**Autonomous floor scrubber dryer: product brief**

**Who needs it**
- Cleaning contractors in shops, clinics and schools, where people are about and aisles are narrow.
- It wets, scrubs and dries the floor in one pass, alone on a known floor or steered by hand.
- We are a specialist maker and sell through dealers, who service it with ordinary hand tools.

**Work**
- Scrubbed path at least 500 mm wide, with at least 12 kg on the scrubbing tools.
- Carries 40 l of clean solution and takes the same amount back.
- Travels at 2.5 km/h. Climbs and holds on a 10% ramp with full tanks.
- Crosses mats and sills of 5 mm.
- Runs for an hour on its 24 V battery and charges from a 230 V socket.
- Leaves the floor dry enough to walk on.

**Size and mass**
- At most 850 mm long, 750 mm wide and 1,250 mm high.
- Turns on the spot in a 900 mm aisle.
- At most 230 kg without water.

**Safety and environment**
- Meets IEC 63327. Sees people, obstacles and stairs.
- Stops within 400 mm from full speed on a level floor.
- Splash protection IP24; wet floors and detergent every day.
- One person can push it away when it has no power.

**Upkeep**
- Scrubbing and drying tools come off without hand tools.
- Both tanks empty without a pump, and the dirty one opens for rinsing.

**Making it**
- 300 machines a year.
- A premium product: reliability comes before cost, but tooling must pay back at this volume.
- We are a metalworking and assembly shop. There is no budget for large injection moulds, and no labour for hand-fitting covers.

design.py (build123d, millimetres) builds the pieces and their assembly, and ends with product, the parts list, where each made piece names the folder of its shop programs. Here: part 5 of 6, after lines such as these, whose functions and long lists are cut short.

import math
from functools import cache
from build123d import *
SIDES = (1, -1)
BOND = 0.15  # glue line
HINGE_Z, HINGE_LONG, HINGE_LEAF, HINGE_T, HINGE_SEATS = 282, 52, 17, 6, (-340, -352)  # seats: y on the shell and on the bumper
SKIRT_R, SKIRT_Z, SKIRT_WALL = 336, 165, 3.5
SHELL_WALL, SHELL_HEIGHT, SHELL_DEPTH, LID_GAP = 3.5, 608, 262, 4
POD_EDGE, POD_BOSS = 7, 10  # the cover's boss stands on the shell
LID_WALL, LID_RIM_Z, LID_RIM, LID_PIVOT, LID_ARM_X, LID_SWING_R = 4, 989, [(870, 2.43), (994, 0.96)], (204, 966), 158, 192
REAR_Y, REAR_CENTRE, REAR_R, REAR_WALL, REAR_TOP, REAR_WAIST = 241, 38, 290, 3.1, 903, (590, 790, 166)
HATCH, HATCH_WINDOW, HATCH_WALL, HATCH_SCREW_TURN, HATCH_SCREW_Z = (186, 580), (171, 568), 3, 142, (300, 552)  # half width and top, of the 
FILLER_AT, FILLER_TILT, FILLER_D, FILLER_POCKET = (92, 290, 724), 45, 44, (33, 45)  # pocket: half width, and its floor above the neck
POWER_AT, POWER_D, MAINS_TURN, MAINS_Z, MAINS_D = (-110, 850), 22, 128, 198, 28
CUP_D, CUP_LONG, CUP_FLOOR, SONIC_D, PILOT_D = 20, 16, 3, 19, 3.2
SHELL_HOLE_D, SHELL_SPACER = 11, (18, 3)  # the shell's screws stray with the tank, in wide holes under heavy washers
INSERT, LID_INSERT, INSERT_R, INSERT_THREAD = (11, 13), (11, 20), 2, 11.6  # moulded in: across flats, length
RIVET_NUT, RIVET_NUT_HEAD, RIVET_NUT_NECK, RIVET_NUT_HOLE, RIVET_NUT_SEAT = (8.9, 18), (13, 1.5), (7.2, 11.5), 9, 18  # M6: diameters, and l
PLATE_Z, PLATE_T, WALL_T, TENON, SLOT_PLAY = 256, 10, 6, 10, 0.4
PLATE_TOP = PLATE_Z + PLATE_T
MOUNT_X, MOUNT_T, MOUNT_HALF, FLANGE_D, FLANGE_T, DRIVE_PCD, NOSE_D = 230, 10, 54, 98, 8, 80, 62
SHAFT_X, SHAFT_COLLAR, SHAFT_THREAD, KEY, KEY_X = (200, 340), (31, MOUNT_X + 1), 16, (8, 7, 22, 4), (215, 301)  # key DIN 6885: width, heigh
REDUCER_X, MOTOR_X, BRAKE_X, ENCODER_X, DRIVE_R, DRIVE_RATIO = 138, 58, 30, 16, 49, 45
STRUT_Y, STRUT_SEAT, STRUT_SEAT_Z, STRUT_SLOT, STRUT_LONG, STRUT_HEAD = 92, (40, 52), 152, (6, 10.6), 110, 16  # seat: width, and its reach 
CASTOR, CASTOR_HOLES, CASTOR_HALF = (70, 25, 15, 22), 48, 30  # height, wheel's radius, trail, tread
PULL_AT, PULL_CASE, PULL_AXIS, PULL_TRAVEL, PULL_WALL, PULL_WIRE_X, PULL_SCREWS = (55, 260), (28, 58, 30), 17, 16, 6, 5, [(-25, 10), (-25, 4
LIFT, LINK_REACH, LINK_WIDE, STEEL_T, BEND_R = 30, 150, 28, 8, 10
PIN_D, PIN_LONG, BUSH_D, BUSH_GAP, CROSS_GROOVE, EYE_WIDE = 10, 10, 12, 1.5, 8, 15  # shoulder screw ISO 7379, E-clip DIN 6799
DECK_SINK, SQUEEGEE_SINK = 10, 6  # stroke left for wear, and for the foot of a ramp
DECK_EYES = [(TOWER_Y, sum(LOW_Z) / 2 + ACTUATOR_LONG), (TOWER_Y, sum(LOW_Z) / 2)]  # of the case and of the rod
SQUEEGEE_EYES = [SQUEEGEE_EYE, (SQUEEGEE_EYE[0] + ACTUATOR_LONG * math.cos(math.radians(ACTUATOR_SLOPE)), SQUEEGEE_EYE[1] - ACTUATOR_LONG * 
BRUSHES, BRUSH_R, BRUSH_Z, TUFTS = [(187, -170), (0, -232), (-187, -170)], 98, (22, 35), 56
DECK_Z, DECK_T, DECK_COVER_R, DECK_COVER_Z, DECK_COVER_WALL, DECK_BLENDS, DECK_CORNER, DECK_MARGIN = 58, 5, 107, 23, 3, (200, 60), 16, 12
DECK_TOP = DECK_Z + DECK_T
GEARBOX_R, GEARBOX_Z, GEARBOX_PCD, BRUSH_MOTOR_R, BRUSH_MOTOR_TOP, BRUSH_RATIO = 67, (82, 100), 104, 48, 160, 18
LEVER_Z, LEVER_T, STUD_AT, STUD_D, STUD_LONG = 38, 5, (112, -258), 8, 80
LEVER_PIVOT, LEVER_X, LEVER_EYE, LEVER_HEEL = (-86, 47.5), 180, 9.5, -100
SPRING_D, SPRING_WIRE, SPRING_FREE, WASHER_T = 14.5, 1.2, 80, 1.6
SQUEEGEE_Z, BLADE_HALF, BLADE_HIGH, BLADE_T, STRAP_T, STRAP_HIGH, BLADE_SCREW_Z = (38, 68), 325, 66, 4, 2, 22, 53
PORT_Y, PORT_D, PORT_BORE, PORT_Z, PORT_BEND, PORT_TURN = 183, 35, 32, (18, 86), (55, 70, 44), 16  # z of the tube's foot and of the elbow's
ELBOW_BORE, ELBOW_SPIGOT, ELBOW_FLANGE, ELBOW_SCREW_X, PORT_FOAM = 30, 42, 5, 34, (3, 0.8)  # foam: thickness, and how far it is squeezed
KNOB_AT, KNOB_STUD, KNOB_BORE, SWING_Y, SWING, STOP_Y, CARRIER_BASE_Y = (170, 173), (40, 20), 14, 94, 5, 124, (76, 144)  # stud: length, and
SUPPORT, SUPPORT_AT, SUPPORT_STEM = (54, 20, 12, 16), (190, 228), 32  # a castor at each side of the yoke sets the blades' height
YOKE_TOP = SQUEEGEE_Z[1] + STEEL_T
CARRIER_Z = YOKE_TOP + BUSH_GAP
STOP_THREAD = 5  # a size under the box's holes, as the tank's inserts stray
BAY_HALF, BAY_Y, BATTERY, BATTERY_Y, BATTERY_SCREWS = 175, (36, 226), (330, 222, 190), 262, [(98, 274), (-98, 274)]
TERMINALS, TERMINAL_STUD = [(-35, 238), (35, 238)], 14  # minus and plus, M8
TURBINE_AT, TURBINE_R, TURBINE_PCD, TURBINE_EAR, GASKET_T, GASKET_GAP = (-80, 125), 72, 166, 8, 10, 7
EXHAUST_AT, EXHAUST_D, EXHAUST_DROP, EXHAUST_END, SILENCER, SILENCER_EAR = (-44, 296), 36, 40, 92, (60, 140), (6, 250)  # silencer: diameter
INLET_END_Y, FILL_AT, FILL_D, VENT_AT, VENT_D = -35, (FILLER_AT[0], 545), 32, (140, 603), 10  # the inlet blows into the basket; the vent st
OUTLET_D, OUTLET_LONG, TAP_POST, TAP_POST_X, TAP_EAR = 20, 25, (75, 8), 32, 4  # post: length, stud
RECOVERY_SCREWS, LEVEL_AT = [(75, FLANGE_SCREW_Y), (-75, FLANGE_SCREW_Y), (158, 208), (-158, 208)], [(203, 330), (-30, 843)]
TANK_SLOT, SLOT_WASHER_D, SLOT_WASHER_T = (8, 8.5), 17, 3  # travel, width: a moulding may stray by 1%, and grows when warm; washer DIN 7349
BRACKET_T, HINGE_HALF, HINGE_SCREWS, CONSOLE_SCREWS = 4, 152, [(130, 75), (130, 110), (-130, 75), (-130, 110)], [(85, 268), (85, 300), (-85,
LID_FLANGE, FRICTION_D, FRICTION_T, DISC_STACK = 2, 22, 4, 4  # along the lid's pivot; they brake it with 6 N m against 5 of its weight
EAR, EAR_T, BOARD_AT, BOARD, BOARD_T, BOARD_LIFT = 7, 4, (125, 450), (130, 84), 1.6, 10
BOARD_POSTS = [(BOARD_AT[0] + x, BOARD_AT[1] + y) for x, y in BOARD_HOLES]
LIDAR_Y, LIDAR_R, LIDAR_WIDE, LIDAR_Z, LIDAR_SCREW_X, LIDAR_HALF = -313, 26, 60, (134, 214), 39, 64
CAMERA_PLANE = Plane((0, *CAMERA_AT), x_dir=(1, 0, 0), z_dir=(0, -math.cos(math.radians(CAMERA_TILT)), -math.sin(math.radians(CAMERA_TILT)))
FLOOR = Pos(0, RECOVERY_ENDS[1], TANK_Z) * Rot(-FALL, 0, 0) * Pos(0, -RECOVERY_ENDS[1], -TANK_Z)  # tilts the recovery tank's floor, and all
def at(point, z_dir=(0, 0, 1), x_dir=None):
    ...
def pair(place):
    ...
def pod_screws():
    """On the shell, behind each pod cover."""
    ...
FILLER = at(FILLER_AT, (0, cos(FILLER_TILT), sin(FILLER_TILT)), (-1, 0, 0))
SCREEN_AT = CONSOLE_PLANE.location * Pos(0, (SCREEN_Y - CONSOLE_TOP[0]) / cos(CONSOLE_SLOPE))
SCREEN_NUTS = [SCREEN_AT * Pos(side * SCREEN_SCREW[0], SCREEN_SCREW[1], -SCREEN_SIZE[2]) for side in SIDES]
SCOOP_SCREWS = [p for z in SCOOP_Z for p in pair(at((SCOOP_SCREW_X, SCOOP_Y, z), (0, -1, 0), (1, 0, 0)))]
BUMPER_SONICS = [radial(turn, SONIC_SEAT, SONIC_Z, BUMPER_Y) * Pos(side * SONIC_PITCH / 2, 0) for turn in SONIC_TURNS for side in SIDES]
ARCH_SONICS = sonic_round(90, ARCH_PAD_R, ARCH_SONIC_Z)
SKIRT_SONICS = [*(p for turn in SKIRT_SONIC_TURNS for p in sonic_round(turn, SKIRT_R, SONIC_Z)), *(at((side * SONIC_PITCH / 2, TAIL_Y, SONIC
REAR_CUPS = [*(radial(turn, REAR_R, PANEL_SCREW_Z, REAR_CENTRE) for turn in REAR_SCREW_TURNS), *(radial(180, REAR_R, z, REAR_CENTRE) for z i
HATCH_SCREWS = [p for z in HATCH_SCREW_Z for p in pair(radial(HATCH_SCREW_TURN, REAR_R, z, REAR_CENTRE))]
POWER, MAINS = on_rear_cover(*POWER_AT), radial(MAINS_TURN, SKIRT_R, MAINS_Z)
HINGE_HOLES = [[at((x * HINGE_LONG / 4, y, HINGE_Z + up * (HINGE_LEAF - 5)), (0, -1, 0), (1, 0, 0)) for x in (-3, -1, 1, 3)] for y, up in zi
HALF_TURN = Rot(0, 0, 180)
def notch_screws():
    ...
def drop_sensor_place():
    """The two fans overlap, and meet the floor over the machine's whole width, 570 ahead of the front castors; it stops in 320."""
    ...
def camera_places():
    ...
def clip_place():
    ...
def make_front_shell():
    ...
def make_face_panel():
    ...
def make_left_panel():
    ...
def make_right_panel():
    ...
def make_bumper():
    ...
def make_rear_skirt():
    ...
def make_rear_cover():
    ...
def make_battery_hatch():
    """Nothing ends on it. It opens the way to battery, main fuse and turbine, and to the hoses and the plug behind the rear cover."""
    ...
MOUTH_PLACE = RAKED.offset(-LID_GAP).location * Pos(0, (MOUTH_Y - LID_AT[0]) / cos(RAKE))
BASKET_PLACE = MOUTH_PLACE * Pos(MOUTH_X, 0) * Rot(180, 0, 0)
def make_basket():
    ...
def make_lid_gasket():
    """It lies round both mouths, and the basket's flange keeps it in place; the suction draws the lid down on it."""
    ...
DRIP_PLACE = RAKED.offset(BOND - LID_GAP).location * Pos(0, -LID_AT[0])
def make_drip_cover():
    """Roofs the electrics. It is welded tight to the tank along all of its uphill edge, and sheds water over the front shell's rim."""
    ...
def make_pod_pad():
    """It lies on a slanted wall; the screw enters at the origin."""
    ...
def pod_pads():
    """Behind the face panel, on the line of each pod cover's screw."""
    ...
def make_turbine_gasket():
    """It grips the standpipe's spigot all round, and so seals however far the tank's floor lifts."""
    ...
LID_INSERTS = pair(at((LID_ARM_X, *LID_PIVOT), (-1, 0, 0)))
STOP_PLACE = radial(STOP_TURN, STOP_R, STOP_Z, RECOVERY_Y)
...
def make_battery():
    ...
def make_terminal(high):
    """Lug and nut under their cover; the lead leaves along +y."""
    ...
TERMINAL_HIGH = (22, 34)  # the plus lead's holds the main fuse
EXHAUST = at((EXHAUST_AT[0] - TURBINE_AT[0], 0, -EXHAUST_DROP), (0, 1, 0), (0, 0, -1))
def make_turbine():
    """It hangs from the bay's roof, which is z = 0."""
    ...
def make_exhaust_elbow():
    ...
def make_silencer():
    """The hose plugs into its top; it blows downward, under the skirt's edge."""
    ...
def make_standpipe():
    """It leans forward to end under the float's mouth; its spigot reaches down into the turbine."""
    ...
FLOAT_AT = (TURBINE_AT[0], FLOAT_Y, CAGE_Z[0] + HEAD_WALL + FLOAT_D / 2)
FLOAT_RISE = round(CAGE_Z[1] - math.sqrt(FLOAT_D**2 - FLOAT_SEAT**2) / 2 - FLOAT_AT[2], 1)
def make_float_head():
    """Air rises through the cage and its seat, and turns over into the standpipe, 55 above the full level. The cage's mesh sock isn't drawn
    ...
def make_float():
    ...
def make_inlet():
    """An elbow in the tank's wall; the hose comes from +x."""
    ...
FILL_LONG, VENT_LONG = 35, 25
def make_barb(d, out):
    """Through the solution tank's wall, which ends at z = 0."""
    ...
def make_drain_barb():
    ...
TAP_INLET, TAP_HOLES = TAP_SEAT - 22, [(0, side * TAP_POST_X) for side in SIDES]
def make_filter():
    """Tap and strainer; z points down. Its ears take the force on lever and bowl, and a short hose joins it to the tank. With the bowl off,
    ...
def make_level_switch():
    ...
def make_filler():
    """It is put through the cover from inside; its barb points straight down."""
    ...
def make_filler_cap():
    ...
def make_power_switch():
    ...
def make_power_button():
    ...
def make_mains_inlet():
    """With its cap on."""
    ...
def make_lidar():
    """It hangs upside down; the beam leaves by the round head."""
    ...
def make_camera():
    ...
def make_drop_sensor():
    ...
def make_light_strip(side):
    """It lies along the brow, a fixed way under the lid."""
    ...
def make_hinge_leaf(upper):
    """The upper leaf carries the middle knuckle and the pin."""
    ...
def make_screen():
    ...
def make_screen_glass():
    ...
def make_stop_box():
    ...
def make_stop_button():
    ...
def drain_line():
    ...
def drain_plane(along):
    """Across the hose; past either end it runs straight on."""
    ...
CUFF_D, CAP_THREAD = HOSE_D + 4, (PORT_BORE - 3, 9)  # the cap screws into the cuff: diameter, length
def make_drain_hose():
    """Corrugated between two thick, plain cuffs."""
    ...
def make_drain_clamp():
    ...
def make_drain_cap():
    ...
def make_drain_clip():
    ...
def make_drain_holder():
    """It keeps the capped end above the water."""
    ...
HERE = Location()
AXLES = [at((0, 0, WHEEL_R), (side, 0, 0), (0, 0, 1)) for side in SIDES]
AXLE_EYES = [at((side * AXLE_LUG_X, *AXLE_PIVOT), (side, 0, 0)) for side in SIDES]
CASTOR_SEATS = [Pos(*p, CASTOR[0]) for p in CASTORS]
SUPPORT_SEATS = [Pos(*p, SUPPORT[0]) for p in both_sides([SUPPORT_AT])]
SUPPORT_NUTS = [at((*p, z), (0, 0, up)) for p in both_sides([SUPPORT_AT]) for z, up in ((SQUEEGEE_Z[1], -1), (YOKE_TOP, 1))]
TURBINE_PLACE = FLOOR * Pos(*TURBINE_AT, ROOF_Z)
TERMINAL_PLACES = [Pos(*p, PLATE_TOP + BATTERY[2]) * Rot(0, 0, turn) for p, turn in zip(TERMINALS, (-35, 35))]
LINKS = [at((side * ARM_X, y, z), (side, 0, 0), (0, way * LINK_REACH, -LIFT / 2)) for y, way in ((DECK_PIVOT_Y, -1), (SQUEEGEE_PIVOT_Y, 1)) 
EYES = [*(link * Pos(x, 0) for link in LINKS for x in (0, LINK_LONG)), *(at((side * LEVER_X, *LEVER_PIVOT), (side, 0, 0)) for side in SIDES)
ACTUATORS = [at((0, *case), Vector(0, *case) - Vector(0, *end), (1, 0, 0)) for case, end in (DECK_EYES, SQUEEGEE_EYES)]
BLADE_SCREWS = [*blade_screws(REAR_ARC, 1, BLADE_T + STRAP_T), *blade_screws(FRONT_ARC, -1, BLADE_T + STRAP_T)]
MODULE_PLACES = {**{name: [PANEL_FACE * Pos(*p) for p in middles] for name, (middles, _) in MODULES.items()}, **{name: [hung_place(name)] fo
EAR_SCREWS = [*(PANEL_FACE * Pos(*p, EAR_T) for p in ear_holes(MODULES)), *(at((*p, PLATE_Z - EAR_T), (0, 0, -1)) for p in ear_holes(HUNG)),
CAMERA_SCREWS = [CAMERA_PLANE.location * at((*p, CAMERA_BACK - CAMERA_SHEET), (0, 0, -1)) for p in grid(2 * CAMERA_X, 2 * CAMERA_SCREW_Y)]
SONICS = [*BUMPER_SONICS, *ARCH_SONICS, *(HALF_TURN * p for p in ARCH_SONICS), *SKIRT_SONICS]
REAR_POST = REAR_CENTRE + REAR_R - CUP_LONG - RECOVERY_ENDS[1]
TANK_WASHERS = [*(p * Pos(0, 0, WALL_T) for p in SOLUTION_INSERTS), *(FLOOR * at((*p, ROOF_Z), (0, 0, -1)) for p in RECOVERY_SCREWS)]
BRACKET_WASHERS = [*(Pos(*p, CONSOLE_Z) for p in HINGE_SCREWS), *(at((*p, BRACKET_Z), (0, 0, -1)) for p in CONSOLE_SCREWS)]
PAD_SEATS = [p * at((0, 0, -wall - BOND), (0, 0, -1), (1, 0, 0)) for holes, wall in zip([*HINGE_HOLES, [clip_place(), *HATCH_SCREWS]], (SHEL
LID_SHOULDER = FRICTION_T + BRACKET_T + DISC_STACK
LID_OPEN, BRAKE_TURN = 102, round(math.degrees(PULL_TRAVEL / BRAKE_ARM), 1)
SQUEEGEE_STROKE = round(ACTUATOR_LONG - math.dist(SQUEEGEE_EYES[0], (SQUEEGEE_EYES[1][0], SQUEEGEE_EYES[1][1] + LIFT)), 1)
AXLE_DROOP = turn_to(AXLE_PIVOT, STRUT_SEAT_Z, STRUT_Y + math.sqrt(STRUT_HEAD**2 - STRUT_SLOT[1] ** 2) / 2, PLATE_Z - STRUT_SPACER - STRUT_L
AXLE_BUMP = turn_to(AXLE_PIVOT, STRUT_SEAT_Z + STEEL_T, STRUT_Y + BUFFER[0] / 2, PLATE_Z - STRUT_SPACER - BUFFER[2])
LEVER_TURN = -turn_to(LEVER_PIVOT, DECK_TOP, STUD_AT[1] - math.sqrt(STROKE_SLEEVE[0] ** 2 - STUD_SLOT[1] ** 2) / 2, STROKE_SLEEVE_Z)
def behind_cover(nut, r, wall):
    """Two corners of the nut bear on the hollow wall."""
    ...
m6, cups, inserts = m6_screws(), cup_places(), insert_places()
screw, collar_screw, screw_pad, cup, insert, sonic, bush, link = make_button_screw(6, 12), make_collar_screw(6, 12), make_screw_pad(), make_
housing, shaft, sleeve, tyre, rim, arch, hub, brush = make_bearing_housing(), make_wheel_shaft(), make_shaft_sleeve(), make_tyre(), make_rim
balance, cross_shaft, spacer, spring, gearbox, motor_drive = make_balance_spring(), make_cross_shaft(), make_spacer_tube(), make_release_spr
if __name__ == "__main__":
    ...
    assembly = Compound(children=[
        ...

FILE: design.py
        Pos(0, PORT_Y, ELBOW_FOOT - PORT_FOAM[0]) * make_port_gasket(),  # Port gasket-1
        *[p * collar_screw for p in m6["Elbow screw"]],  # Elbow screw
        HERE * make_rear_blade(),  # Rear blade-1
        HERE * make_front_blade(),  # Front blade-1
        HERE * make_rear_strap(),  # Rear strap-1
        HERE * make_front_strap(),  # Front strap-1
        *[p * make_button_screw(6, 16) for p in BLADE_SCREWS],  # Blade screw
        *[Pos(*p, SQUEEGEE_Z[1] + KNOB_STUD[1]) * make_set_screw(8, KNOB_STUD[0]) for p in KNOBS],  # Knob stud
        *[Pos(*p, YOKE_TOP) * make_star_knob() for p in KNOBS],  # Star knob
        *[p * make_castor_stem() for p in SUPPORT_SEATS],  # Support stem
        *[p * make_castor_fork(SUPPORT) for p in SUPPORT_SEATS],  # Support fork
        *[p * make_castor_wheel(SUPPORT) for p in SUPPORT_SEATS],  # Support wheel
        *[p * make_nut(*PIVOT_NUT) for p in SUPPORT_NUTS],  # Support nut
        HERE * make_solution_tank(),  # Solution tank-1
        HERE * make_recovery_tank(),  # Recovery tank-1
        *[p * insert for p in inserts["Solution"]],  # Solution insert
        *[p * insert for p in inserts["Recovery"]],  # Recovery insert
        *[p * screw for p in m6["Bulkhead screw"]],  # Bulkhead screw
        *[p * tube(SLOT_WASHER_D, 6.4, 0, SLOT_WASHER_T) for p in TANK_WASHERS],  # Tank washer
        *[p * Pos(0, 0, SLOT_WASHER_T) * make_button_screw(6, 16) for p in TANK_WASHERS],  # Tank screw
        *[p * make_level_switch() for p in LEVEL_PLACES],  # Level switch
        OUTLET_PLACE * make_barb(OUTLET_D, OUTLET_LONG),  # Outlet barb-1
        *[OUTLET_PLACE * Pos(*p, PLATE_T) * make_standoff(6, *TAP_POST) for p in TAP_HOLES],  # Tap post
        OUTLET_PLACE * make_filter(),  # Tap and filter-1
        *[p * screw for p in m6["Tap screw"]],  # Tap screw
        FILL_PLACE * make_barb(FILL_D, FILL_LONG),  # Fill barb-1
        VENT_PLACE * make_barb(VENT_D, VENT_LONG),  # Vent barb-1
        TRAY_PLACE * make_drip_tray(),  # Drip tray-1
        *[p * make_button_screw(4, 8) for p in TRAY_SCREWS],  # Tray screw
        DRAIN_PLACE * make_drain_barb(),  # Drain barb-1
        INLET_PLACE * make_inlet(),  # Inlet elbow-1
        HERE * make_standpipe(),  # Standpipe-1
        HERE * make_float_head(),  # Float head-1
        Pos(*FLOAT_AT) * make_float(),  # Float-1
        TURBINE_PLACE * Pos(0, 0, -GASKET_T) * make_turbine_gasket(),  # Turbine gasket-1
        TURBINE_PLACE * make_turbine(),  # Turbine-1
        TURBINE_PLACE * EXHAUST * make_exhaust_elbow(),  # Exhaust elbow-1
        HERE * make_silencer(),  # Silencer-1
        *[at((*p, PLATE_Z - SILENCER_EAR[0]), (0, 0, -1)) * make_button_screw(4, 12) for p in SILENCER_SCREWS],  # Silencer screw
        *[FLOOR * at((*p, ROOF_Z - TURBINE_EAR), (0, 0, -1)) * make_button_screw(4, 12) for p in TURBINE_SCREWS],  # Turbine screw
        BASKET_PLACE * make_basket(),  # Basket-1
        MOUTH_PLACE * make_lid_gasket(),  # Lid gasket-1
        Pos(0, 0, PLATE_TOP) * make_battery(),  # Battery-1
        *[Pos(*p, PLATE_TOP + 6) * make_cap_screw(16) for p in BATTERY_SCREWS],  # Battery screw
        TERMINAL_PLACES[0] * make_terminal(TERMINAL_HIGH[0]),  # Battery terminal-1

        TERMINAL_PLACES[1] * make_terminal(TERMINAL_HIGH[1]),  # Terminal fuse-1
        MODULE_PLACES["Traction drive"][0] * make_module("Traction drive"),  # Traction drive-1
        *[p * motor_drive for p in MODULE_PLACES["Motor drive"]],  # Motor drive
        MODULE_PLACES["Computer"][0] * make_module("Computer"),  # Computer-1
        MODULE_PLACES["Safety controller"][0] * make_module("Safety controller"),  # Safety controller-1
        MODULE_PLACES["Converter"][0] * make_module("Converter"),  # Converter-1
        MODULE_PLACES["Contactor"][0] * make_module("Contactor"),  # Contactor-1
        MODULE_PLACES["Fuse block"][0] * make_module("Fuse block"),  # Fuse block-1
        MODULE_PLACES["Drive fuse block"][0] * make_module("Drive fuse block"),  # Drive fuse block-1
        MODULE_PLACES["Charger"][0] * make_module("Charger"),  # Charger-1
        MODULE_PLACES["Pump"][0] * make_water_module("Pump"),  # Pump-1
        MODULE_PLACES["Valve"][0] * make_water_module("Valve"),  # Valve-1
        Pos(0, LIDAR_Y) * make_lidar(),  # Lidar-1
        *[p * make_button_screw(4, 8) for p in EAR_SCREWS],  # Module screw
        *[PANEL_FACE * Pos(*p) * make_standoff(3, BOARD_LIFT, 4) for p in BOARD_POSTS],  # Board post
        PANEL_FACE * Pos(*BOARD_AT, BOARD_LIFT) * make_io_board(),  # IO board-1
        *[PANEL_FACE * Pos(*p, BOARD_LIFT + BOARD_T) * make_button_screw(3, 6) for p in BOARD_POSTS],  # Board screw
        HERE * make_hinge_bracket(),  # Hinge bracket-1
        *[p * tube(SLOT_WASHER_D, 6.4, 0, SLOT_WASHER_T) for p in BRACKET_WASHERS],  # Bracket washer
        *[p * Pos(0, 0, SLOT_WASHER_T) * make_button_screw(6, 16) for p in BRACKET_WASHERS],  # Bracket screw
        HERE * make_lid(),  # Lid-1
        *[p * make_lid_insert() for p in inserts["Lid"]],  # Lid insert
        *[p * Pos(0, 0, LID_FLANGE) * tube(FRICTION_D, 8.2, 0, FRICTION_T) for p in LID_INSERTS],  # Friction washer
        *[p * Pos(0, 0, LID_FLANGE + FRICTION_T + BRACKET_T) * tube(16, 8.2, 0, DISC_STACK) for p in LID_INSERTS],  # Disc spring stack
        *[p * Pos(0, 0, LID_FLANGE) * make_shoulder_screw(STUD_D, LID_SHOULDER) for p in LID_INSERTS],  # Lid pivot
        HERE * make_console(),  # Console-1
        *[p * insert for p in inserts["Console"]],  # Console insert
        SCREEN_AT * make_screen(),  # Screen-1
        SCREEN_AT * make_screen_glass(),  # Screen glass-1
        GRIP_PLACE * make_grip(),  # Grip-1
        *[p * make_rivet_nut() for p in SCREEN_NUTS],  # Screen nut
        *[p * Pos(0, 0, CUP_FLOOR) * make_button_screw(6, 25) for p in SCREEN_NUTS],  # Screen screw
        *[p * collar_screw for p in m6["Grip screw"]],  # Grip screw
        STOP_PLACE * make_stop_box(),  # Stop box-1
        STOP_PLACE * make_stop_button(),  # Stop button-1
        *[p * make_insert(STOP_THREAD) for p in STOP_SCREWS],  # Stop insert
        *[p * Pos(0, 0, CUP_FLOOR) * make_button_screw(STOP_THREAD, 12) for p in STOP_SCREWS],  # Stop screw
        HERE * make_front_shell(),  # Front shell-1
        HERE * make_face_panel(),  # Face panel-1
        DRIP_PLACE * make_drip_cover(),  # Drip cover-1
        *[p * screw_pad for p in PAD_SEATS],  # Screw pad
        *[p * make_pod_pad() for p in pod_pads()],  # Pod pad
        CAMERA_PLANE.location * make_camera_bracket(),  # Camera bracket-1
        *[p * make_camera() for p in camera_places()],  # Camera
        *[p * make_button_screw(3, 6) for p in CAMERA_SCREWS],  # Camera screw
        HERE * make_left_pod_cover(),  # Left pod cover-1
        HERE * make_right_pod_cover(),  # Right pod cover-1
        *[p * make_drop_sensor() for p in pair(drop_sensor_place())],  # Drop sensor
        *[p * Pos(0, 0, POD_BOSS) * make_tapping_screw(22) for p in pod_screws()],  # Pod screw
        HERE * make_light_strip(1),  # Left light strip-1
        HERE * make_light_strip(-1),  # Right light strip-1
        *[p * Pos(0, 0, -SHELL_WALL - BOND) * tube(SHELL_SPACER[0], 6.4, -SHELL_SPACER[1], 0) for p in notch_screws()],  # Shell spacer
        *[p * tube(SLOT_WASHER_D, 6.4, 0, SLOT_WASHER_T) for p in notch_screws()],  # Shell washer
        *[p * Pos(0, 0, SLOT_WASHER_T) * make_collar_screw(6, 20) for p in notch_screws()],  # Shell screw
        *[Pos(side * HINGE_LONG / 2, 0) * make_hinge_leaf(True) for side in SIDES],  # Upper hinge leaf
        *[Pos(side * HINGE_LONG / 2, 0) * make_hinge_leaf(False) for side in SIDES],  # Lower hinge leaf
        *[p * Pos(0, 0, HINGE_T) * make_tapping_screw(16) for holes in HINGE_HOLES for p in holes],  # Hinge screw
        HERE * make_bumper(),  # Bumper-1
        *[p * arch for p in (HERE, HALF_TURN)],  # Arch cover
        HERE * make_rear_skirt(),  # Rear skirt-1
        HERE * make_left_panel(),  # Left panel-1
        HERE * make_right_panel(),  # Right panel-1
        HERE * make_rear_cover(),  # Rear cover-1
        HERE * make_battery_hatch(),  # Battery hatch-1
        *[p * Pos(0, 0, HATCH_WALL) * make_tapping_screw(13) for p in HATCH_SCREWS],  # Hatch screw
        *[p * sonic for p in SONICS],  # Ultrasonic sensor
        *[p * cup for places in cups.values() for p in places],  # Screw cup
        *[p * collar_screw for p in m6["Cover screw"]],  # Cover screw
        *[p * tube(12, 6.4, 0, WASHER_T) for p in SCOOP_SCREWS],  # Scoop washer
        *[p * screw for p in m6["Scoop screw"]],  # Scoop screw
        *[p * Pos(0, 0, -CUP_LONG - REAR_POST) * make_standoff(6, REAR_POST, 10) for p in REAR_CUPS[2:]],  # Cover post
        FILLER * make_filler(),  # Filler-1
        FILLER * make_filler_cap(),  # Filler cap-1
        POWER * make_power_switch(),  # Power switch-1
        POWER * make_power_button(),  # Power button-1
        POWER * behind_cover(POWER_NUT, REAR_R, REAR_WALL) * make_nut(*POWER_NUT),  # Power nut-1
        MAINS * make_mains_inlet(),  # Mains inlet-1
        MAINS * behind_cover(MAINS_NUT, SKIRT_R, SKIRT_WALL) * make_nut(*MAINS_NUT),  # Mains nut-1
        HERE * make_drain_hose(),  # Drain hose-1
        HERE * make_drain_cap(),  # Drain cap-1
        HERE * make_drain_clip(),  # Drain clip-1
        HERE * make_drain_holder(),  # Drain holder-1
        HERE * make_drain_clamp(),  # Drain clamp-1
        *[p * screw for p in m6["Holder screw"]],  # Holder screw
        clip_place() * Pos(0, 0, 3) * make_tapping_screw(13),  # Clip screw-1
    ])

    GREY, DARK, BLUE, YELLOW, BLACK, COATED = "#4a4d50 plastic", "#26282b plastic", "#1c9fe8 plastic", "#f2d00c plastic", "black plastic", "#1e1f21 paint"
    STEEL, STAINLESS, ALUMINIUM = "mild steel S235", "stainless steel 304", "aluminium 6061-T6"
    X, Y, Z, BACK_X, FRONT, BELOW = [1, 0, 0], [0, 1, 0], [0, 0, 1], [-1, 0, 0], [0, -1, 0], [0, 0, -1]
    OUT = [X, BACK_X]

    def made(material, finish, *names, **more):
        return {name: {"folder": name.lower().replace(" ", "_"), "material": material, "finish": finish, **more} for name in names}

    def bought(what, material, finish, grams, **more):
        return {"bought": what, "material": material, "finish": finish, "grams": grams, **more}

    def thread(male, d, start, end, x=0, y=0, pitch=None):
        return {"male": male, "d": d, "pitch": pitch or {3: 0.5, 5: 0.8, 6: 1, 8: 1.25, 10: 1, 16: 2, POWER_D: 1, MAINS_D: 1.5}[d], "from": [x, y, start], "to": [x, y, end]}

    def cap_thread(male):
        (d, long), end = CAP_THREAD, drain_plane(drain_line().length).location
        return {"male": male, "d": d, "pitch": 3, "from": point(end), "to": point(end * Pos(0, 0, -long))}

    def shoulder(d, long, grams):
        m, end, pitch = {8: (6, 11, 1), 10: (8, 13, 1.25)}[d]
        return bought(f"shoulder screw {d} x {long}, M{m}, ISO 7379, 12.9", "alloy steel 12.9", "zinc steel", grams, threads=[thread(True, m, -2.7, -end, pitch=pitch)])

    def collared(d, long, grams):
        """For plastic covers: tightened to 1.5 N m at most, and held by the patch."""
        return bought(f"flanged button head screw M{d} x {long}, ISO 7380-2, A2, with locking patch", STAINLESS, "stainless steel", grams, threads=[thread(True, d, 0, -long)])

    def copies(name, *numbers):
        return [f"{name}-{n}" for n in numbers]

    def span(name, first, last):
        return copies(name, *range(first, last + 1))

    def pivots(*numbers):
        return copies("Pivot screw", *numbers) + copies("Pivot nut", *numbers)

    def point(place):
        return [round(v, 3) for v in place.position]

    def way(place):
        return [round(v, 5) for v in Plane(place).z_dir]

    def put(names, side=Z, travel=40):
        return {"put": [names] if isinstance(names, str) else names, "from": side, "travel": travel}

    def lead_in(names, *path):
        return {"put": [names] if isinstance(names, str) else names, "path": list(path)}

    def fit(name, places, first=1, travel=30):
        """Each copy along its own axis."""
        return [put(f"{name}-{n}", way(p), travel) for n, p in enumerate(places, first)]

    def group(name, first, *steps):
        return {"group": name, "steps": [{"put": [first] if isinstance(first, str) else first}, *steps]}

    def hinge(name, on, where, axis, **more):
        return {"name": name, "type": "hinge", "on": on, "moves": name, "at": list(where), "axis": axis, **more}

    # The brakes give 315 N at the tyres, which needs a friction of 0.3: they stop the filled machine at 1 m/s2, in 320 mm from 0.7 m/s, and hold it on a slope of 12%
    TRACTION = f"planetary gear motor, brushless 24 V 450 W 3000 rpm, {DRIVE_RATIO}:1, hollow output 25, spigot 46, with encoder and a spring brake of 0.35 N m with hand release"
    PULL = "pull knob for two Bowden cables, travel 16, with twist lock and interlock switch 24 V"
    BRUSH_DRIVE = f"gear motor, brushless 24 V 130 W 3060 rpm, {BRUSH_RATIO}:1, sealed output 15, with Hall sensors"
    ACTUATOR = "linear actuator 24 V, 500 N, 10 mm/s, stroke 40, self-locking, pull only, with adjustable end switches"  # its rod slides in freely, so that a lowered tool floats on the floor
    SWIVEL, STEM_CASTOR = "heavy swivel castor, top plate 60 x 60, 50 x 22 polyurethane, 150 kg", "swivel castor, stem M8 x 32, 40 x 16 polyurethane, 25 kg"
    FLOAT, FILLER_KIND = "float valve 50, pull-off, with cage, mesh sock and a 42 ball", "filler neck 44 with vented screw cap, elbow for hose 32 and breather 10"
    WHEEL = "drive wheel 200 x 52, solid rubber on cast iron, bore 25 with keyway"  # drawn round, at its loaded radius
    SWITCH, INLET = "stainless power button 22, latching, 24 V 5 A, IP65, with nut", "mains inlet 250 V 10 A, IP67, with earth pin, fuse T4A, cap and nut"
    SCREEN, STOP, HINGE, DRAIN = "touch screen 7 inch 12 V 6 W, IP65", "emergency stop station, 40 mm head, 2 NC", "nylon hinge 51 x 34", "drain hose 32, corrugated, with cuffs, worm clamp, screw cap and two snap clips"
    MOULDED_IN = bought("closed moulded-in insert M6, hexagon 11 x 13", "brass", "brass", 8.5, threads=[thread(False, 6, 0, -INSERT_THREAD)])
    LIGHT = bought("flexible RGB LED strip 24 V 4 W, sealed, self-adhesive", "silicone", "white", 20, flexible=True)
    pieces = {
        **made(STEEL, COATED, "Base plate", "Long tab", "Short tab", "Panel tab", "Axle lug", "Axle bar", "Axle arm", "Spring seat", "Wheel plate", "Hanger", "Castor seat", "Castor bridge", "Bridge cheek", "Bridge post", "Guard", "Guard ear", "Lidar bracket", "Bay wall", "Bay roof", "Bulkhead", "Actuator lug", "Link", "Carrier", "Yoke", "Hinge bracket"),
        **made(STAINLESS, "stainless steel", "Deck plate", "Tower", "Release lever", "Lever arm", "Lever lug", "Wheel shaft", "Shaft sleeve", "Spacer tube", "Rear strap", "Front strap", "Release spring", "Balance spring", "Axle spring"),
        **made("alloy steel 42CrMo4", "zinc steel", "Cross shaft"),
        **made("steel C45", "zinc steel", "Bearing housing", "Brush hub"),
        **made(ALUMINIUM, "aluminium", "Squeegee body", "Port tube"),
        **made("aluminium 5052-H32", "aluminium", "Camera bracket", "Drip tray"),
        **made("rubber NR", "#b9905c rubber", "Rear blade", "Front blade"),
        **made("foam", "black foam", "Lid gasket", "Turbine gasket", "Port gasket"),
        **made("PA12", BLACK, "Port elbow"),
        **made("ABS", BLUE, "Front shell"),
        **made("PA12", "#1c9fe8 paint", "Left pod cover", "Right pod cover"),
        **made("ABS", DARK, "Face panel", "Screw cup", "Screw pad", "Pod pad"),
        **made("ABS", GREY, "Left panel", "Right panel", "Bumper", "Arch cover", "Rear skirt", "Rear cover", "Battery hatch", "Deck cover", "Grip"),
        **made("HDPE", GREY, "Solution tank", "Lid", "Console"),
        **made("HDPE", BLUE, "Recovery tank", "Drip cover"),
        **made("HDPE", YELLOW, "Basket"),
        **made("PA6-GF30", YELLOW, "Handle"),
        **made("FR4", "green", "IO board"),
        **{name: collared(6, 12, 4.5) if name in ("Grip screw", "Cover screw", "Elbow screw") else {"bought": "ISO7380 M6x12", "finish": "stainless steel"} for name in m6},
        "Deck screw": collared(5, 8, 2.5),
        "Shell screw": collared(6, 20, 5.9),
        "Stop screw": {"bought": f"ISO7380 M{STOP_THREAD}x12", "finish": "stainless steel"},
        "Earth screw": {"bought": "ISO7380 M6x8", "finish": "stainless steel"},
        "Silencer screw": {"bought": "ISO7380 M4x12"},
        "Turbine screw": {"bought": "ISO7380 M4x12"},
        **{name: {"bought": "ISO7380 M6x25", "finish": "stainless steel"} for name in ("Spring post", "Screen screw")},
        **{name: {"bought": "ISO7380 M6x16", "finish": "stainless steel"} for name in ("Blade screw", "Tank screw", "Bracket screw")},
        **{name: bought("heavy washer DIN7349 M6, 17 x 3, A2", STAINLESS, "stainless steel", 4.6) for name in ("Tank washer", "Bracket washer")},
        "Module screw": {"bought": "ISO7380 M4x8"},
        "Tray screw": {"bought": "ISO7380 M4x8", "finish": "stainless steel"},
        "Board screw": {"bought": "ISO7380 M3x6"},
        "Camera screw": {"bought": "ISO7380 M3x6"},
        "Flange screw": {"bought": "ISO4762 M8x30"},
        "Battery screw": {"bought": "ISO4762 M8x16"},
        "Guard screw": {"bought": "ISO4762 M8x16"},
        "Bridge screw": {"bought": "ISO10642 M8x30"},
        "Knob stud": {"bought": "ISO4026 M8x40", "finish": "stainless steel"},
        "Set screw": {"bought": "ISO4026 M6x10"},
        "Handle screw": {"bought": "TAPPING 4.2x16"},
        "Hinge screw": {"bought": "TAPPING 4.2x16", "finish": "blackened steel"},
        "Clip screw": {"bought": "TAPPING 4.2x13"},
        "Hatch screw": {"bought": "TAPPING 4.2x13"},
        "Pod screw": {"bought": "TAPPING 4.2x22"},
        "Spring washer": {"bought": "ISO7089 M8"},
        "Scoop washer": {"bought": "ISO7089 M6", "finish": "stainless steel"},
        "Earth lock washer": bought("serrated lock washer 6.4 x 11 x 0.7, DIN 6798 A", "spring steel", "zinc steel", 0.35),  # drawn without its teeth
        "Earth lug": bought("crimp ring terminal 1.5 to 2.5 mm2, M6, DIN 46234", "copper, tinned", "tin", 1.1),
        "Disc spring stack": bought("four stainless disc springs in series, 16 x 8.2 x 0.9, free height 5, 950 N at 4", "stainless spring steel 301", "stainless steel", 4.2),  # drawn as one ring of their fitted height
        "Wheel nut": bought("flange lock nut M16 with nylon insert, class 8, DIN 6926", "steel, class 8", "zinc steel", 55, threads=[thread(False, SHAFT_THREAD, 0, 15.2)]),
        "Stud nut": {"bought": "ISO4032 M6"},
        "Post nut": {"bought": "ISO4035 M6"},
        "Pivot nut": {"bought": "ISO4035 M8"},
        "Support nut": {"bought": "ISO4035 M8", "finish": "stainless steel"},
        "Nozzle nut": bought("thin panel nut M10x1, hexagon 14, 3 thick, brass", "brass", "nickel", 2.5, threads=[thread(False, 10, 0, NOZZLE_NUT[2])]),
        "Grommet": bought(f"cable grommet 50 x 46, for a plate of {PLATE_T}", "rubber EPDM", "black rubber", 7),
        "Hanger grommet": bought("cable grommet 30 x 26, for a plate of 8", "rubber EPDM", "black rubber", 4),
        "Edge trim": bought(f"self-gripping edge trim for a plate of {PLATE_T}", "rubber EPDM", "black rubber", 4),
        "E-clip": {"bought": "DIN6799 8"},
        "Bearing inner ring": {"bought": "BEARING 6205"},
        "Bearing outer ring": {"bought": "BEARING 6205"},
        "Pivot screw": shoulder(PIN_D, PIN_LONG, 20),
        "Actuator screw": shoulder(PIN_D, 16, 24),
        "Axle screw": shoulder(PIN_D, PIN_LONG, 20),
        "Strut screw": shoulder(PIN_D, STRUT_LONG, 82),
        "Strut spacer": bought("round spacer M8 x 6, bore 8.4, outside 25, steel", "steel", "zinc steel", 20),
        "Strut buffer": bought("polyurethane spring 25 x 10.5 x 80, 90 Shore A, ISO 10069", "polyurethane", "#b5482a rubber", 39),
        "Shell spacer": bought("spacer washer 6.4 x 18 x 3, ABS", "ABS", BLACK, 0.7),
        "Shell washer": bought("heavy washer DIN7349 M6, 17 x 3, A2, black", STAINLESS, "blackened steel", 4.6),
        "Spring stud": shoulder(STUD_D, STUD_LONG, 39),
        "Lid pivot": shoulder(STUD_D, LID_SHOULDER, 12),
        **{name: bought("flanged plain bush 10 x 12 x 9, flange 18, plastic", "filled pa6 with solid lubricant", "dark grey plastic", 0.7) for name in ("Bush", "Axle bush")},
        "Circlip": bought("bore circlip DIN 472 52 x 2, groove 55 x 2.15", "spring steel", "blackened spring steel", 8.8, flexible=True),
        "Shaft seal": bought("rotary shaft seal 32 x 52 x 7, type A, nbr", "rubber NBR", "black rubber", 16),
        "Wheel key": bought("parallel key DIN6885 A 8 x 7 x 22, steel C45", "steel C45", "bright steel", 10),
        "Brush key": bought("parallel key DIN6885 A 5 x 5 x 20, steel C45", "steel C45", "bright steel", 4),
        "Stop sleeve": bought("round spacer M8 x 15, bore 8.4, outside 15, nylon", "PA6", "white plastic", 2),
        "Stroke sleeve": bought("round spacer M8 x 30, bore 8.2, outside 11, stainless", STAINLESS, "stainless steel", 10),
        "Friction washer": bought("friction washer 8.2 x 22 x 4, nylon", "PA6", BLACK, 2),
        "Star knob": bought("star knob 40, M8 threaded bush, DIN 6336", "pa6, glass-filled", YELLOW, 20.5, threads=[thread(False, 8, 0, KNOB_BORE)]),
        "Board post": bought("male-female hexagon standoff M3 x 10 + 4, brass", "brass", "brass", 2, threads=[thread(True, 3, 0, -4), thread(False, 3, BOARD_LIFT, BOARD_LIFT - 6)]),
        "Cover post": bought("male-female hexagon standoff M6 x 75 + 10, steel", "zinc steel", "zinc steel", 50, threads=[thread(True, 6, 0, -10), thread(False, 6, REAR_POST, REAR_POST - 12)]),
        "Tap post": bought("male-female hexagon standoff M6 x 75 + 8, steel", "zinc steel", "zinc steel", 50, threads=[thread(True, 6, 0, -TAP_POST[1]), thread(False, 6, TAP_POST[0], TAP_POST[0] - 12)]),
        **{f"{name} insert": MOULDED_IN for name in ("Solution", "Recovery", "Console")},
        "Stop insert": bought(f"closed moulded-in insert M{STOP_THREAD}, hexagon 11 x 13", "brass", "brass", 9.3, threads=[thread(False, STOP_THREAD, 0, -INSERT_THREAD)]),
        "Screen nut": bought("blind rivet nut M6, flat head, knurled, sheet 3-5.5, A2", STAINLESS, "stainless steel", 4.8, threads=[thread(False, 6, -RIVET_NUT_NECK[1], -RIVET_NUT[1])]),
        "Lid insert": bought("closed moulded-in insert M6, hexagon 11 x 20, with a flange 22 x 2", "brass", "brass", 20, threads=[thread(False, 6, LID_FLANGE, -INSERT_THREAD)]),
        "Traction case": bought(TRACTION, "cast iron", "#2b2d30 paint", 4600, threads=[thread(False, 8, MOUNT_X, MOUNT_X - 16, *p) for p in ring_of(4, DRIVE_PCD)]),
        "Traction stator": bought(TRACTION, "electrical steel", "copper", 1900),
        "Traction rotor": bought(TRACTION, "steel", "bright steel", 900),
        "Traction output": bought(TRACTION, "steel", "bright steel", 195),
        "Traction brake": bought(TRACTION, "steel", "zinc steel", 1000),
        "Traction encoder": bought(TRACTION, "PA6", BLACK, 36),
        "Brake lever": bought(TRACTION, "steel", "zinc steel", 55),
        "Release case": bought(PULL, "aluminium", "aluminium", 105),
        "Release knob": bought(PULL, "zinc steel", YELLOW, 85),
        "Safety edge": bought("safety ribbon switch 24 V, 10 x 4 x 590, self-adhesive, four wires, with a lead at each end", "rubber EPDM", "black rubber", 30),
        "Rim": bought(WHEEL, "cast iron", "#55585c paint", 2900),
        "Tyre": bought(WHEEL, "rubber", "black rubber", 1100),
        **{f"{end} castor {part}": bought(SWIVEL, "zinc steel", "zinc steel", grams) for end in ("Front", "Rear") for part, grams in (("plate", 85), ("fork", 110))},
        **{f"{end} castor wheel": bought(SWIVEL, "polyurethane", "grey", 50) for end in ("Front", "Rear")},
        "Support stem": bought(STEM_CASTOR, "zinc steel", "zinc steel", 45, threads=[thread(True, 8, 0, SUPPORT_STEM)]),
        "Support fork": bought(STEM_CASTOR, "zinc steel", "zinc steel", 70),
        "Support wheel": bought(STEM_CASTOR, "polyurethane", "grey", 24),
        "Actuator": bought(ACTUATOR, "aluminium", "aluminium", 750),
        "Actuator rod": bought(ACTUATOR, "stainless steel", "stainless steel", 110),
        "Brush gearbox": bought(BRUSH_DRIVE, "aluminium", "#9aa3aa paint", 1850, threads=[thread(False, 6, DECK_TOP, DECK_TOP + 12, *p) for p in ring_of(4, GEARBOX_PCD)]),
        "Brush motor": bought(BRUSH_DRIVE, "steel", "black paint", 2400),
        "Brush shaft": bought(BRUSH_DRIVE, "stainless steel", "stainless steel", 105),
        "Brush": bought("disc brush 196, polypropylene 0.45, hexagon socket with a magnet of 25 N", "PP", "#1858c4 plastic", 450),
        "Nozzle": bought("elbow nozzle, hose 8, orifice 1.2, stem M10x1", "acetal", BLACK, 4, threads=[thread(True, 10, 0, -13)]),
        "Manifold": bought("hose cross 8 with nozzle, orifice 1.2, stem M10x1", "acetal", BLACK, 7, threads=[thread(True, 10, 0, -13)]),
        "Tap and filter": bought("tap with bowl strainer 80 mesh and two mounting ears, inlet for hose 20, outlet for hose 8", "PP", YELLOW, 90),
        "Outlet barb": bought("weld-in tank fitting, hose 20", "HDPE", BLACK, 5),
        "Fill barb": bought("weld-in tank fitting, hose 32", "HDPE", BLACK, 10),
        "Vent barb": bought("weld-in tank fitting, hose 10", "HDPE", BLACK, 2.4),
        "Drain barb": bought("weld-in tank elbow, hose 32", "HDPE", BLACK, 28),
        "Inlet elbow": bought("weld-in tank inlet, elbow and pipe 38", "HDPE", BLACK, 120),
        "Standpipe": bought("weld-in standpipe 50 with slanted flange and spigot", "HDPE", BLACK, 155),
        "Float head": bought(FLOAT, "PP", YELLOW, 90),
        "Float": bought(FLOAT, "PP", "white plastic", 12),  # hollow; drawn solid
        "Exhaust elbow": bought("rubber elbow 36, 90 degrees", "rubber EPDM", "black rubber", 68),
        "Silencer": bought("exhaust silencer 60 x 113, foam-lined, socket for hose 38", "PP", BLACK, 110),
        "Filler": bought(FILLER_KIND, "ABS", BLACK, 26, threads=[thread(True, FILLER_D - 2, 2, 16, pitch=3)]),
        "Filler cap": bought(FILLER_KIND, "PP", YELLOW, 16, threads=[thread(False, FILLER_D - 2, 2, 16, pitch=3)]),
        "Level switch": bought("side-mounted level switch 24 V 0.5 A, in a barbed sealing grommet 16", "PP", "white plastic", 25),
        "Power switch": bought(SWITCH, STAINLESS, "stainless steel", 28.8, threads=[thread(True, POWER_D, 0, -16)]),
        "Power button": bought(SWITCH, STAINLESS, "stainless steel", 4.8),
        "Power nut": bought(SWITCH, "brass", "nickel", 5, threads=[thread(False, POWER_D, 0, POWER_NUT[2])]),
        "Mains inlet": bought(INLET, "PA6", BLACK, 45, threads=[thread(True, MAINS_D, 0, -16)]),
        "Mains nut": bought(INLET, "PA6", BLACK, 3, threads=[thread(False, MAINS_D, 0, MAINS_NUT[2])]),
        "Drain hose": bought(DRAIN, "EVA", BLACK, 220, threads=[cap_thread(False)]),
        "Drain cap": bought(DRAIN, "PP", BLACK, 35, threads=[cap_thread(True)]),
        "Drain clip": bought(DRAIN, "PP", BLACK, 5),
        "Drain holder": bought(DRAIN, "PP", BLACK, 7),
        "Drain clamp": bought(DRAIN, STAINLESS, "stainless steel", 16),
        "Turbine": bought("three-stage bypass suction turbine 24 V 422 W, 180 mbar", "steel", "zinc steel", 2900),
        "Battery": bought("lithium iron phosphate battery 24 V 100 Ah with protection, management, thermistor and remote on-off", "ABS", "#30343a plastic", 23000, threads=[thread(True, 8, BATTERY[2], BATTERY[2] + TERMINAL_STUD, *p) for p in TERMINALS]),
        "Battery terminal": bought("battery lug 16 mm2 with M8 nut and insulating cover", "PP", BLACK, 35, threads=[thread(False, 8, 0, TERMINAL_STUD + 2)]),
        "Terminal fuse": bought("battery terminal fuse 100 A 58 V, with lug 16 mm2, M8 nut and insulating cover", "PP", "#c8161d plastic", 70, threads=[thread(False, 8, 0, TERMINAL_STUD + 2)]),
        "Traction drive": bought("dual brushless servo drive 24 V, 2 x 40 A peak, with brake outputs and safe torque off", "aluminium", "aluminium", 1100),
        "Motor drive": bought("motor drive 24 V 25 A, brushless or brushed", "aluminium", "aluminium", 220),
        "Computer": bought("fanless navigation computer 12 V 40 W with inertial sensor, Wi-Fi and mobile data", "aluminium", "black", 1400),
        "Safety controller": bought("safety controller 24 V 3 W, two channels", "PC", YELLOW, 350),
        "Converter": bought("DC converter 24 V to 12 V 10 A", "aluminium", "aluminium", 200),
        "Contactor": bought("DC contactor 24 V 150 A with coil suppressor", "PA6-GF30", BLACK, 480),
        "Fuse block": bought("fuse block 24 V 100 A with negative bar: charger 20 A, converter 7.5 A, safety controller and IO board 3 A", "PA6-GF30", BLACK, 300),
        "Drive fuse block": bought("fuse block 24 V 100 A with negative bar: traction 80 A, turbine 25 A, three brushes 15 A, IO board 7.5 A", "PA6-GF30", BLACK, 360),
        "Charger": bought("sealed charger 230 V to 24 V 15 A with drive interlock", "aluminium", "aluminium", 2000),
        "Pump": bought("diaphragm pump 24 V 15 W, 2 l/min at 2 bar", "PP", BLACK, 600),
        "Valve": bought("solenoid water valve 24 V 6 W, closed at rest", "PA6-GF30", BLACK, 160),
        "Lidar": bought("safety laser scanner 12 V 4 W, PL d, protective field 2 m, two safe outputs and range data", "PC", BLACK, 270),
        "Camera": bought("stereo depth camera 5 V 2 W, USB, 0.2 to 10 m", "aluminium", "#111214 plastic", 72, threads=[thread(False, 3, CAMERA_BACK, CAMERA_BACK + 6, 0, side * CAMERA_SCREW_Y) for side in SIDES]),
        "Drop sensor": bought("safety drop sensor 24 V 1 W, time of flight, eight zones in a fan of 40 degrees, range 1.5 m, IP67", "PC", BLACK, 8),
        "Ultrasonic sensor": bought("sealed ultrasonic sensor 12 V, 0.03 to 1 m, barbed push-in body 19", "PBT", "#1b1c1e plastic", 14),
        "Left light strip": LIGHT,
        "Right light strip": LIGHT,
        "Screen": bought(SCREEN, "aluminium", BLACK, 560),
        "Screen glass": bought(SCREEN, "glass", "#2f6f86 plastic", 40),
        "Stop box": bought(STOP, "PC", BLACK, 110),
        "Stop button": bought(STOP, "PC", "#c8161d plastic", 40),

        "Upper hinge leaf": bought(HINGE, "PA6-GF30", BLACK, 14),
        "Lower hinge leaf": bought(HINGE, "PA6-GF30", BLACK, 12),
    }

    HANDS, BRUSH_NAMES = ("left", "right"), ("left brush", "middle brush", "right brush")
    CASTOR_COPIES = [{part: f"{end} castor {part}-{n}" for part in ("plate", "fork", "wheel")} for end, n in (("Front", 1), ("Front", 2), ("Rear", 1), ("Rear", 2))]
    GEAR_MOTOR = [*(f"Traction {part}" for part in ("case", "stator", "rotor", "output", "brake", "encoder")), "Brake lever"]
    LINK_NAMES = [f"{tool} link {n}" for tool in ("deck", "squeegee") for n in range(1, 5)]
    bodies = {
        "frame": ["Base plate-1"],
        "axle": ["Axle bar-1", *span("Flange screw", 1, 8), *span("Bearing outer ring", 1, 4),
                 *(c for name in ("Wheel plate", "Axle arm", "Spring seat", "Axle screw", "Traction case", "Traction stator", "Traction brake", "Traction encoder", "Bearing housing", "Circlip", "Shaft seal") for c in span(name, 1, 2))],
        **{f"{hand} wheel": [*(f"{name}-{n}" for name in ("Wheel shaft", "Traction output", "Rim", "Tyre", "Wheel nut")), *(c for name in ("Wheel key", "Bearing inner ring", "Shaft sleeve") for c in span(name, 2 * n - 1, 2 * n))] for n, hand in enumerate(HANDS, 1)},
        **{f"{hand} rotor": [f"Traction rotor-{n}"] for n, hand in enumerate(HANDS, 1)},
        **{f"{hand} brake": [f"Brake lever-{n}"] for n, hand in enumerate(HANDS, 1)},
        "brake release": ["Release knob-1"],
        **{f"castor {part} {n}": [castor[part]] for n, castor in enumerate(CASTOR_COPIES, 1) for part in ("fork", "wheel")},
        **{name: [f"Link-{n}", *span("Bush", 2 * n - 1, 2 * n)] for n, name in enumerate(LINK_NAMES, 1)},
        "deck": ["Deck plate-1", "Deck cover-1", "Manifold-1", "Cross shaft-1", *(c for name in ("Tower", "Lever lug", "Nozzle", "Spacer tube", "E-clip", "Release spring") for c in span(name, 1, 2)), *span("Deck screw", 1, 4), *span("Brush gearbox", 1, 3), *span("Brush motor", 1, 3),
                 *span("Gearbox screw", 1, 12), *span("Nozzle nut", 1, 3), *span("Spring post", 3, 4), *span("Post nut", 3, 4), *pivots(2, 4, 6, 8, 17, 18)],
        **{name: [f"{part}-{n}" for part in ("Brush shaft", "Brush key", "Brush hub", "Set screw", "Brush")] for n, name in enumerate(BRUSH_NAMES, 1)},
        "release": ["Release lever-1", "Handle-1", *span("Bush", 17, 18), *(c for name in ("Lever arm", "Spring stud", "Stud nut", "Stop sleeve", "Stroke sleeve", "Spring washer", "Handle screw") for c in span(name, 1, 2))],
        "carrier": ["Carrier-1", "Cross shaft-3", *span("Spacer tube", 5, 6), *span("E-clip", 5, 6), *pivots(10, 12, 14, 16, 19, 20)],
        "squeegee": ["Yoke-1", "Bush-19", "Squeegee body-1", "Port tube-1", "Port elbow-1", "Port gasket-1", "Rear blade-1", "Front blade-1", "Rear strap-1", "Front strap-1", *span("Blade screw", 1, len(BLADE_SCREWS)), *span("Star knob", 1, 2),
                     *span("Knob stud", 1, 2), *span("Elbow screw", 1, 2), *span("Support stem", 1, 2), *span("Support nut", 1, 4)],
        **{f"support {part} {n}": [f"Support {part}-{n}"] for n in (1, 2) for part in ("fork", "wheel")},
        "float": ["Float-1"],
        **{f"{tool} {part}": [f"{piece}-{n}"] for n, tool in enumerate(("deck", "squeegee"), 1) for part, piece in (("actuator", "Actuator"), ("rod", "Actuator rod"))},
        "lid": ["Lid-1", *(c for name in ("Lid insert", "Lid pivot", "Friction washer", "Disc spring stack") for c in span(name, 1, 2))],
    }

    COVERS = dict(zip(cups, ("Bumper-1", "Arch cover-1", "Arch cover-2", "Rear skirt-1", "Left panel-1", "Right panel-1", "Rear cover-1")))
    CUP_COVERS = [COVERS[name] for name, places in cups.items() for _ in places]
    SONIC_COVERS = [COVERS[name] for name, places in zip(cups, (BUMPER_SONICS, ARCH_SONICS, ARCH_SONICS, SKIRT_SONICS)) for _ in places]
    PAD_COVERS = [*["Front shell-1"] * len(HINGE_HOLES[0]), *["Bumper-1"] * len(HINGE_HOLES[1]), *["Rear cover-1"] * (1 + len(HATCH_SCREWS))]
    HOSTS = dict(zip(inserts, ("Solution tank-1", "Recovery tank-1", "Console-1", "Lid-1")))
    TABS = [*span("Long tab", 1, len(long_tabs())), *span("Short tab", 1, len(short_tabs())), *span("Panel tab", 1, len(panel_tabs()))]
    joins = [
        *([c, "Base plate-1", "weld"] for c in (*TABS, *span("Axle lug", 1, 2), *span("Hanger", 1, 2), *span("Bay wall", 1, 2), "Lidar bracket-1")),
        *([f"{a}-{n}", f"{b}-1", "weld"] for a, b in (("Hanger", "Castor seat"), ("Wheel plate", "Axle bar"), ("Axle arm", "Axle bar"), ("Bay wall", "Bay roof"), ("Tower", "Deck plate"), ("Lever lug", "Deck plate"), ("Lever arm", "Release lever"),
                                                      ("Bridge cheek", "Castor bridge"), ("Guard ear", "Guard")) for n in (1, 2)),
        *([f"Bridge post-{n}", f"Bridge cheek-{(n + 1) // 2}", "weld"] for n in range(1, 5)),
        ["Safety edge-1", "Guard-1", "glue"], ["Port gasket-1", "Port elbow-1", "glue"],
        ["Actuator lug-1", "Bulkhead-1", "weld"],
        *([f"{a}-{n}", f"{b}-{n}", how] for a, b, how in (("Spring seat", "Wheel plate", "weld"), ("Axle bush", "Axle lug", "press"), ("Strut buffer", "Strut spacer", "glue"), ("Hanger grommet", "Hanger", "snap")) for n in (1, 2)),
        ["Edge trim-1", "Base plate-1", "clamp"], ["Drain clamp-1", "Drain hose-1", "clamp"], ["Float head-1", "Standpipe-1", "press"],
        *([f"Bush-{n}", host, "press"] for n, host in enumerate([*(c for c in span("Link", 1, 8) for _ in SIDES), *span("Lever arm", 1, 2), "Yoke-1"], 1)),
        *([f"Shaft seal-{n}", f"Bearing housing-{n}", "press"] for n in (1, 2)),
        *([f"Brush-{n}", f"Brush hub-{n}", "magnet"] for n in (1, 2, 3)),
        *([f"Stroke sleeve-{n}", f"Spring stud-{n}", "glue"] for n in (1, 2)),  # retaining compound keeps it up under the washer
        *([c, "Base plate-1", "snap"] for c in span("Grommet", 1, 2)),
        *([c, "Solution tank-1", "weld"] for c in ("Fill barb-1", "Vent barb-1", "Outlet barb-1")),
        *([c, "Recovery tank-1", "weld"] for c in ("Drain barb-1", "Inlet elbow-1", "Standpipe-1", "Drip cover-1")),
        *([c, "Console-1", "crimp"] for c in span("Screen nut", 1, 2)),  # the neck folds to a collar behind the wall
        ["Level switch-1", "Solution tank-1", "press"], ["Level switch-2", "Recovery tank-1", "press"],  # their grommets' barbs catch behind the wall; drawn as plain stems
        *([f"Screw pad-{n}", cover, "glue"] for n, cover in enumerate(PAD_COVERS, 1)),
        *([f"Screw cup-{n}", cover, "glue"] for n, cover in enumerate(CUP_COVERS, 1)),
        *([f"Ultrasonic sensor-{n}", cover, "press"] for n, cover in enumerate(SONIC_COVERS, 1)),  # barbs catch behind the wall; drawn as plain bodies
        *([c, "Front shell-1", "glue"] for c in ("Face panel-1", "Left light strip-1", "Right light strip-1")),
        *([f"Shell spacer-{n}", f"Recovery insert-{len(RECOVERY_SCREWS) + len(HINGE_SCREWS) + n}", "glue"] for n in (1, 2)),  # epoxy on the brass keeps each in line with its thread
        *([c, "Face panel-1", "glue"] for c in ("Camera bracket-1", "Pod pad-1", "Pod pad-2")),
        ["Drop sensor-1", "Left pod cover-1", "glue"], ["Drop sensor-2", "Right pod cover-1", "glue"], ["Port tube-1", "Squeegee body-1", "glue"], ["Turbine gasket-1", "Turbine-1", "glue"],
        ["Filler-1", "Rear cover-1", "glue"], ["Basket-1", "Recovery tank-1", "rests"], ["Lid gasket-1", "Recovery tank-1", "rests"],
        ["Drain hose-1", "Drain barb-1", "press"], ["Exhaust elbow-1", "Turbine-1", "press"],  # the cuffs are stretched over ridges that are drawn plain
    ]

    joints = [
        hinge("axle", "frame", point(AXLE_EYES[0]), X, range=[AXLE_DROOP, AXLE_BUMP]),
        *(hinge(f"{hand} {part}", "axle", point(AXLES[0]), X) for hand in HANDS for part in ("wheel", "rotor")),
        *(hinge(f"{hand} brake", "axle", point(AXLES[0]), BACK_X, range=[0, BRAKE_TURN]) for hand in HANDS),
        {"name": "brake release", "type": "slide", "on": "frame", "moves": "brake release", "at": point(PULL_PLACE * PULL_ROD), "axis": Y, "range": [0, PULL_TRAVEL], "holds_by": ["Release knob-1", "Release case-1"]},
        *(hinge(f"castor fork {n}", "frame", point(p), Z) for n, p in enumerate(CASTOR_SEATS, 1)),
        *(hinge(f"castor wheel {n}", f"castor fork {n}", point(p * castor_axle(CASTOR)), X) for n, p in enumerate(CASTOR_SEATS, 1)),
        *(hinge(name, "frame", point(p), X) for name, p in zip(LINK_NAMES, LINKS)),
        hinge("deck", LINK_NAMES[0], point(EYES[1]), X),
        hinge("carrier", LINK_NAMES[4], point(EYES[9]), X),
        *(hinge(f"{tool} actuator", "frame", point(p), X) for tool, p in zip(("deck", "squeegee"), ACTUATORS)),
        *({"name": f"{tool} lift", "type": "slide", "on": f"{tool} actuator", "moves": f"{tool} rod", "at": point(p), "axis": way(p), "range": ends} for tool, p, ends in zip(("deck", "squeegee"), ACTUATORS, ([-DECK_SINK, LIFT], [-SQUEEGEE_SINK, SQUEEGEE_STROKE]))),
        *(hinge(name, "deck", (*p, DECK_Z), Z) for name, p in zip(BRUSH_NAMES, BRUSHES)),
        # With the deck raised, the lever drives the brushes ahead of it, the outer ones by 10 and the middle one by 20: off their magnets and the 8 of their hexagons, so that they drop to the floor
        hinge("release", "deck", (LEVER_X, *LEVER_PIVOT), X, range=[0, LEVER_TURN], after={"deck lift": LIFT}),
        hinge("squeegee", "carrier", (0, SWING_Y, CARRIER_Z), Z, range=[-SWING, SWING]),
        *(hinge(f"support fork {n}", "squeegee", point(p), Z) for n, p in enumerate(SUPPORT_SEATS, 1)),
        *(hinge(f"support wheel {n}", f"support fork {n}", point(p * castor_axle(SUPPORT)), X) for n, p in enumerate(SUPPORT_SEATS, 1)),
        {"name": "float", "type": "slide", "on": "frame", "moves": "float", "at": list(FLOAT_AT), "axis": Z, "range": [0, FLOAT_RISE], "holds_by": "load"},
        hinge("lid", "frame", (LID_ARM_X, *LID_PIVOT), BACK_X, range=[0, LID_OPEN], holds_by=["Friction washer-1", "Hinge bracket-1"]),
        # With the side panels and its two screws off, the front shell folds down on its hinges, as far as its stay lets it, to reach the electrics; it is fixed here
    ]
    loops = [
        *({"between": [name, "deck" if n < 4 else "carrier"], "at": point(EYES[2 * n + 1]), "axis": X} for n, name in enumerate(LINK_NAMES) if n % 4),
        {"between": ["deck rod", "deck"], "at": [0, *DECK_EYES[1]], "axis": X},
        {"between": ["squeegee rod", "carrier"], "at": [0, *SQUEEGEE_EYES[1]], "axis": X},
    ]

    def numbered(hosts, host):
        return [n for n, name in enumerate(hosts, 1) if name == host]

    def cover_steps(name, side, travel, *more):
        cover = COVERS[name]
        return [
            group(name, cover, *fit("Screw cup", cups[name], numbered(CUP_COVERS, cover)[0]), *(put(f"Ultrasonic sensor-{n}", way(SONICS[n - 1])) for n in numbered(SONIC_COVERS, cover)), *pad_steps(cover), *more),
            put(f"@{name}", side, travel),
            *fit("Cover screw", cups[name], numbered(CUP_COVERS, cover)[0]),
        ]
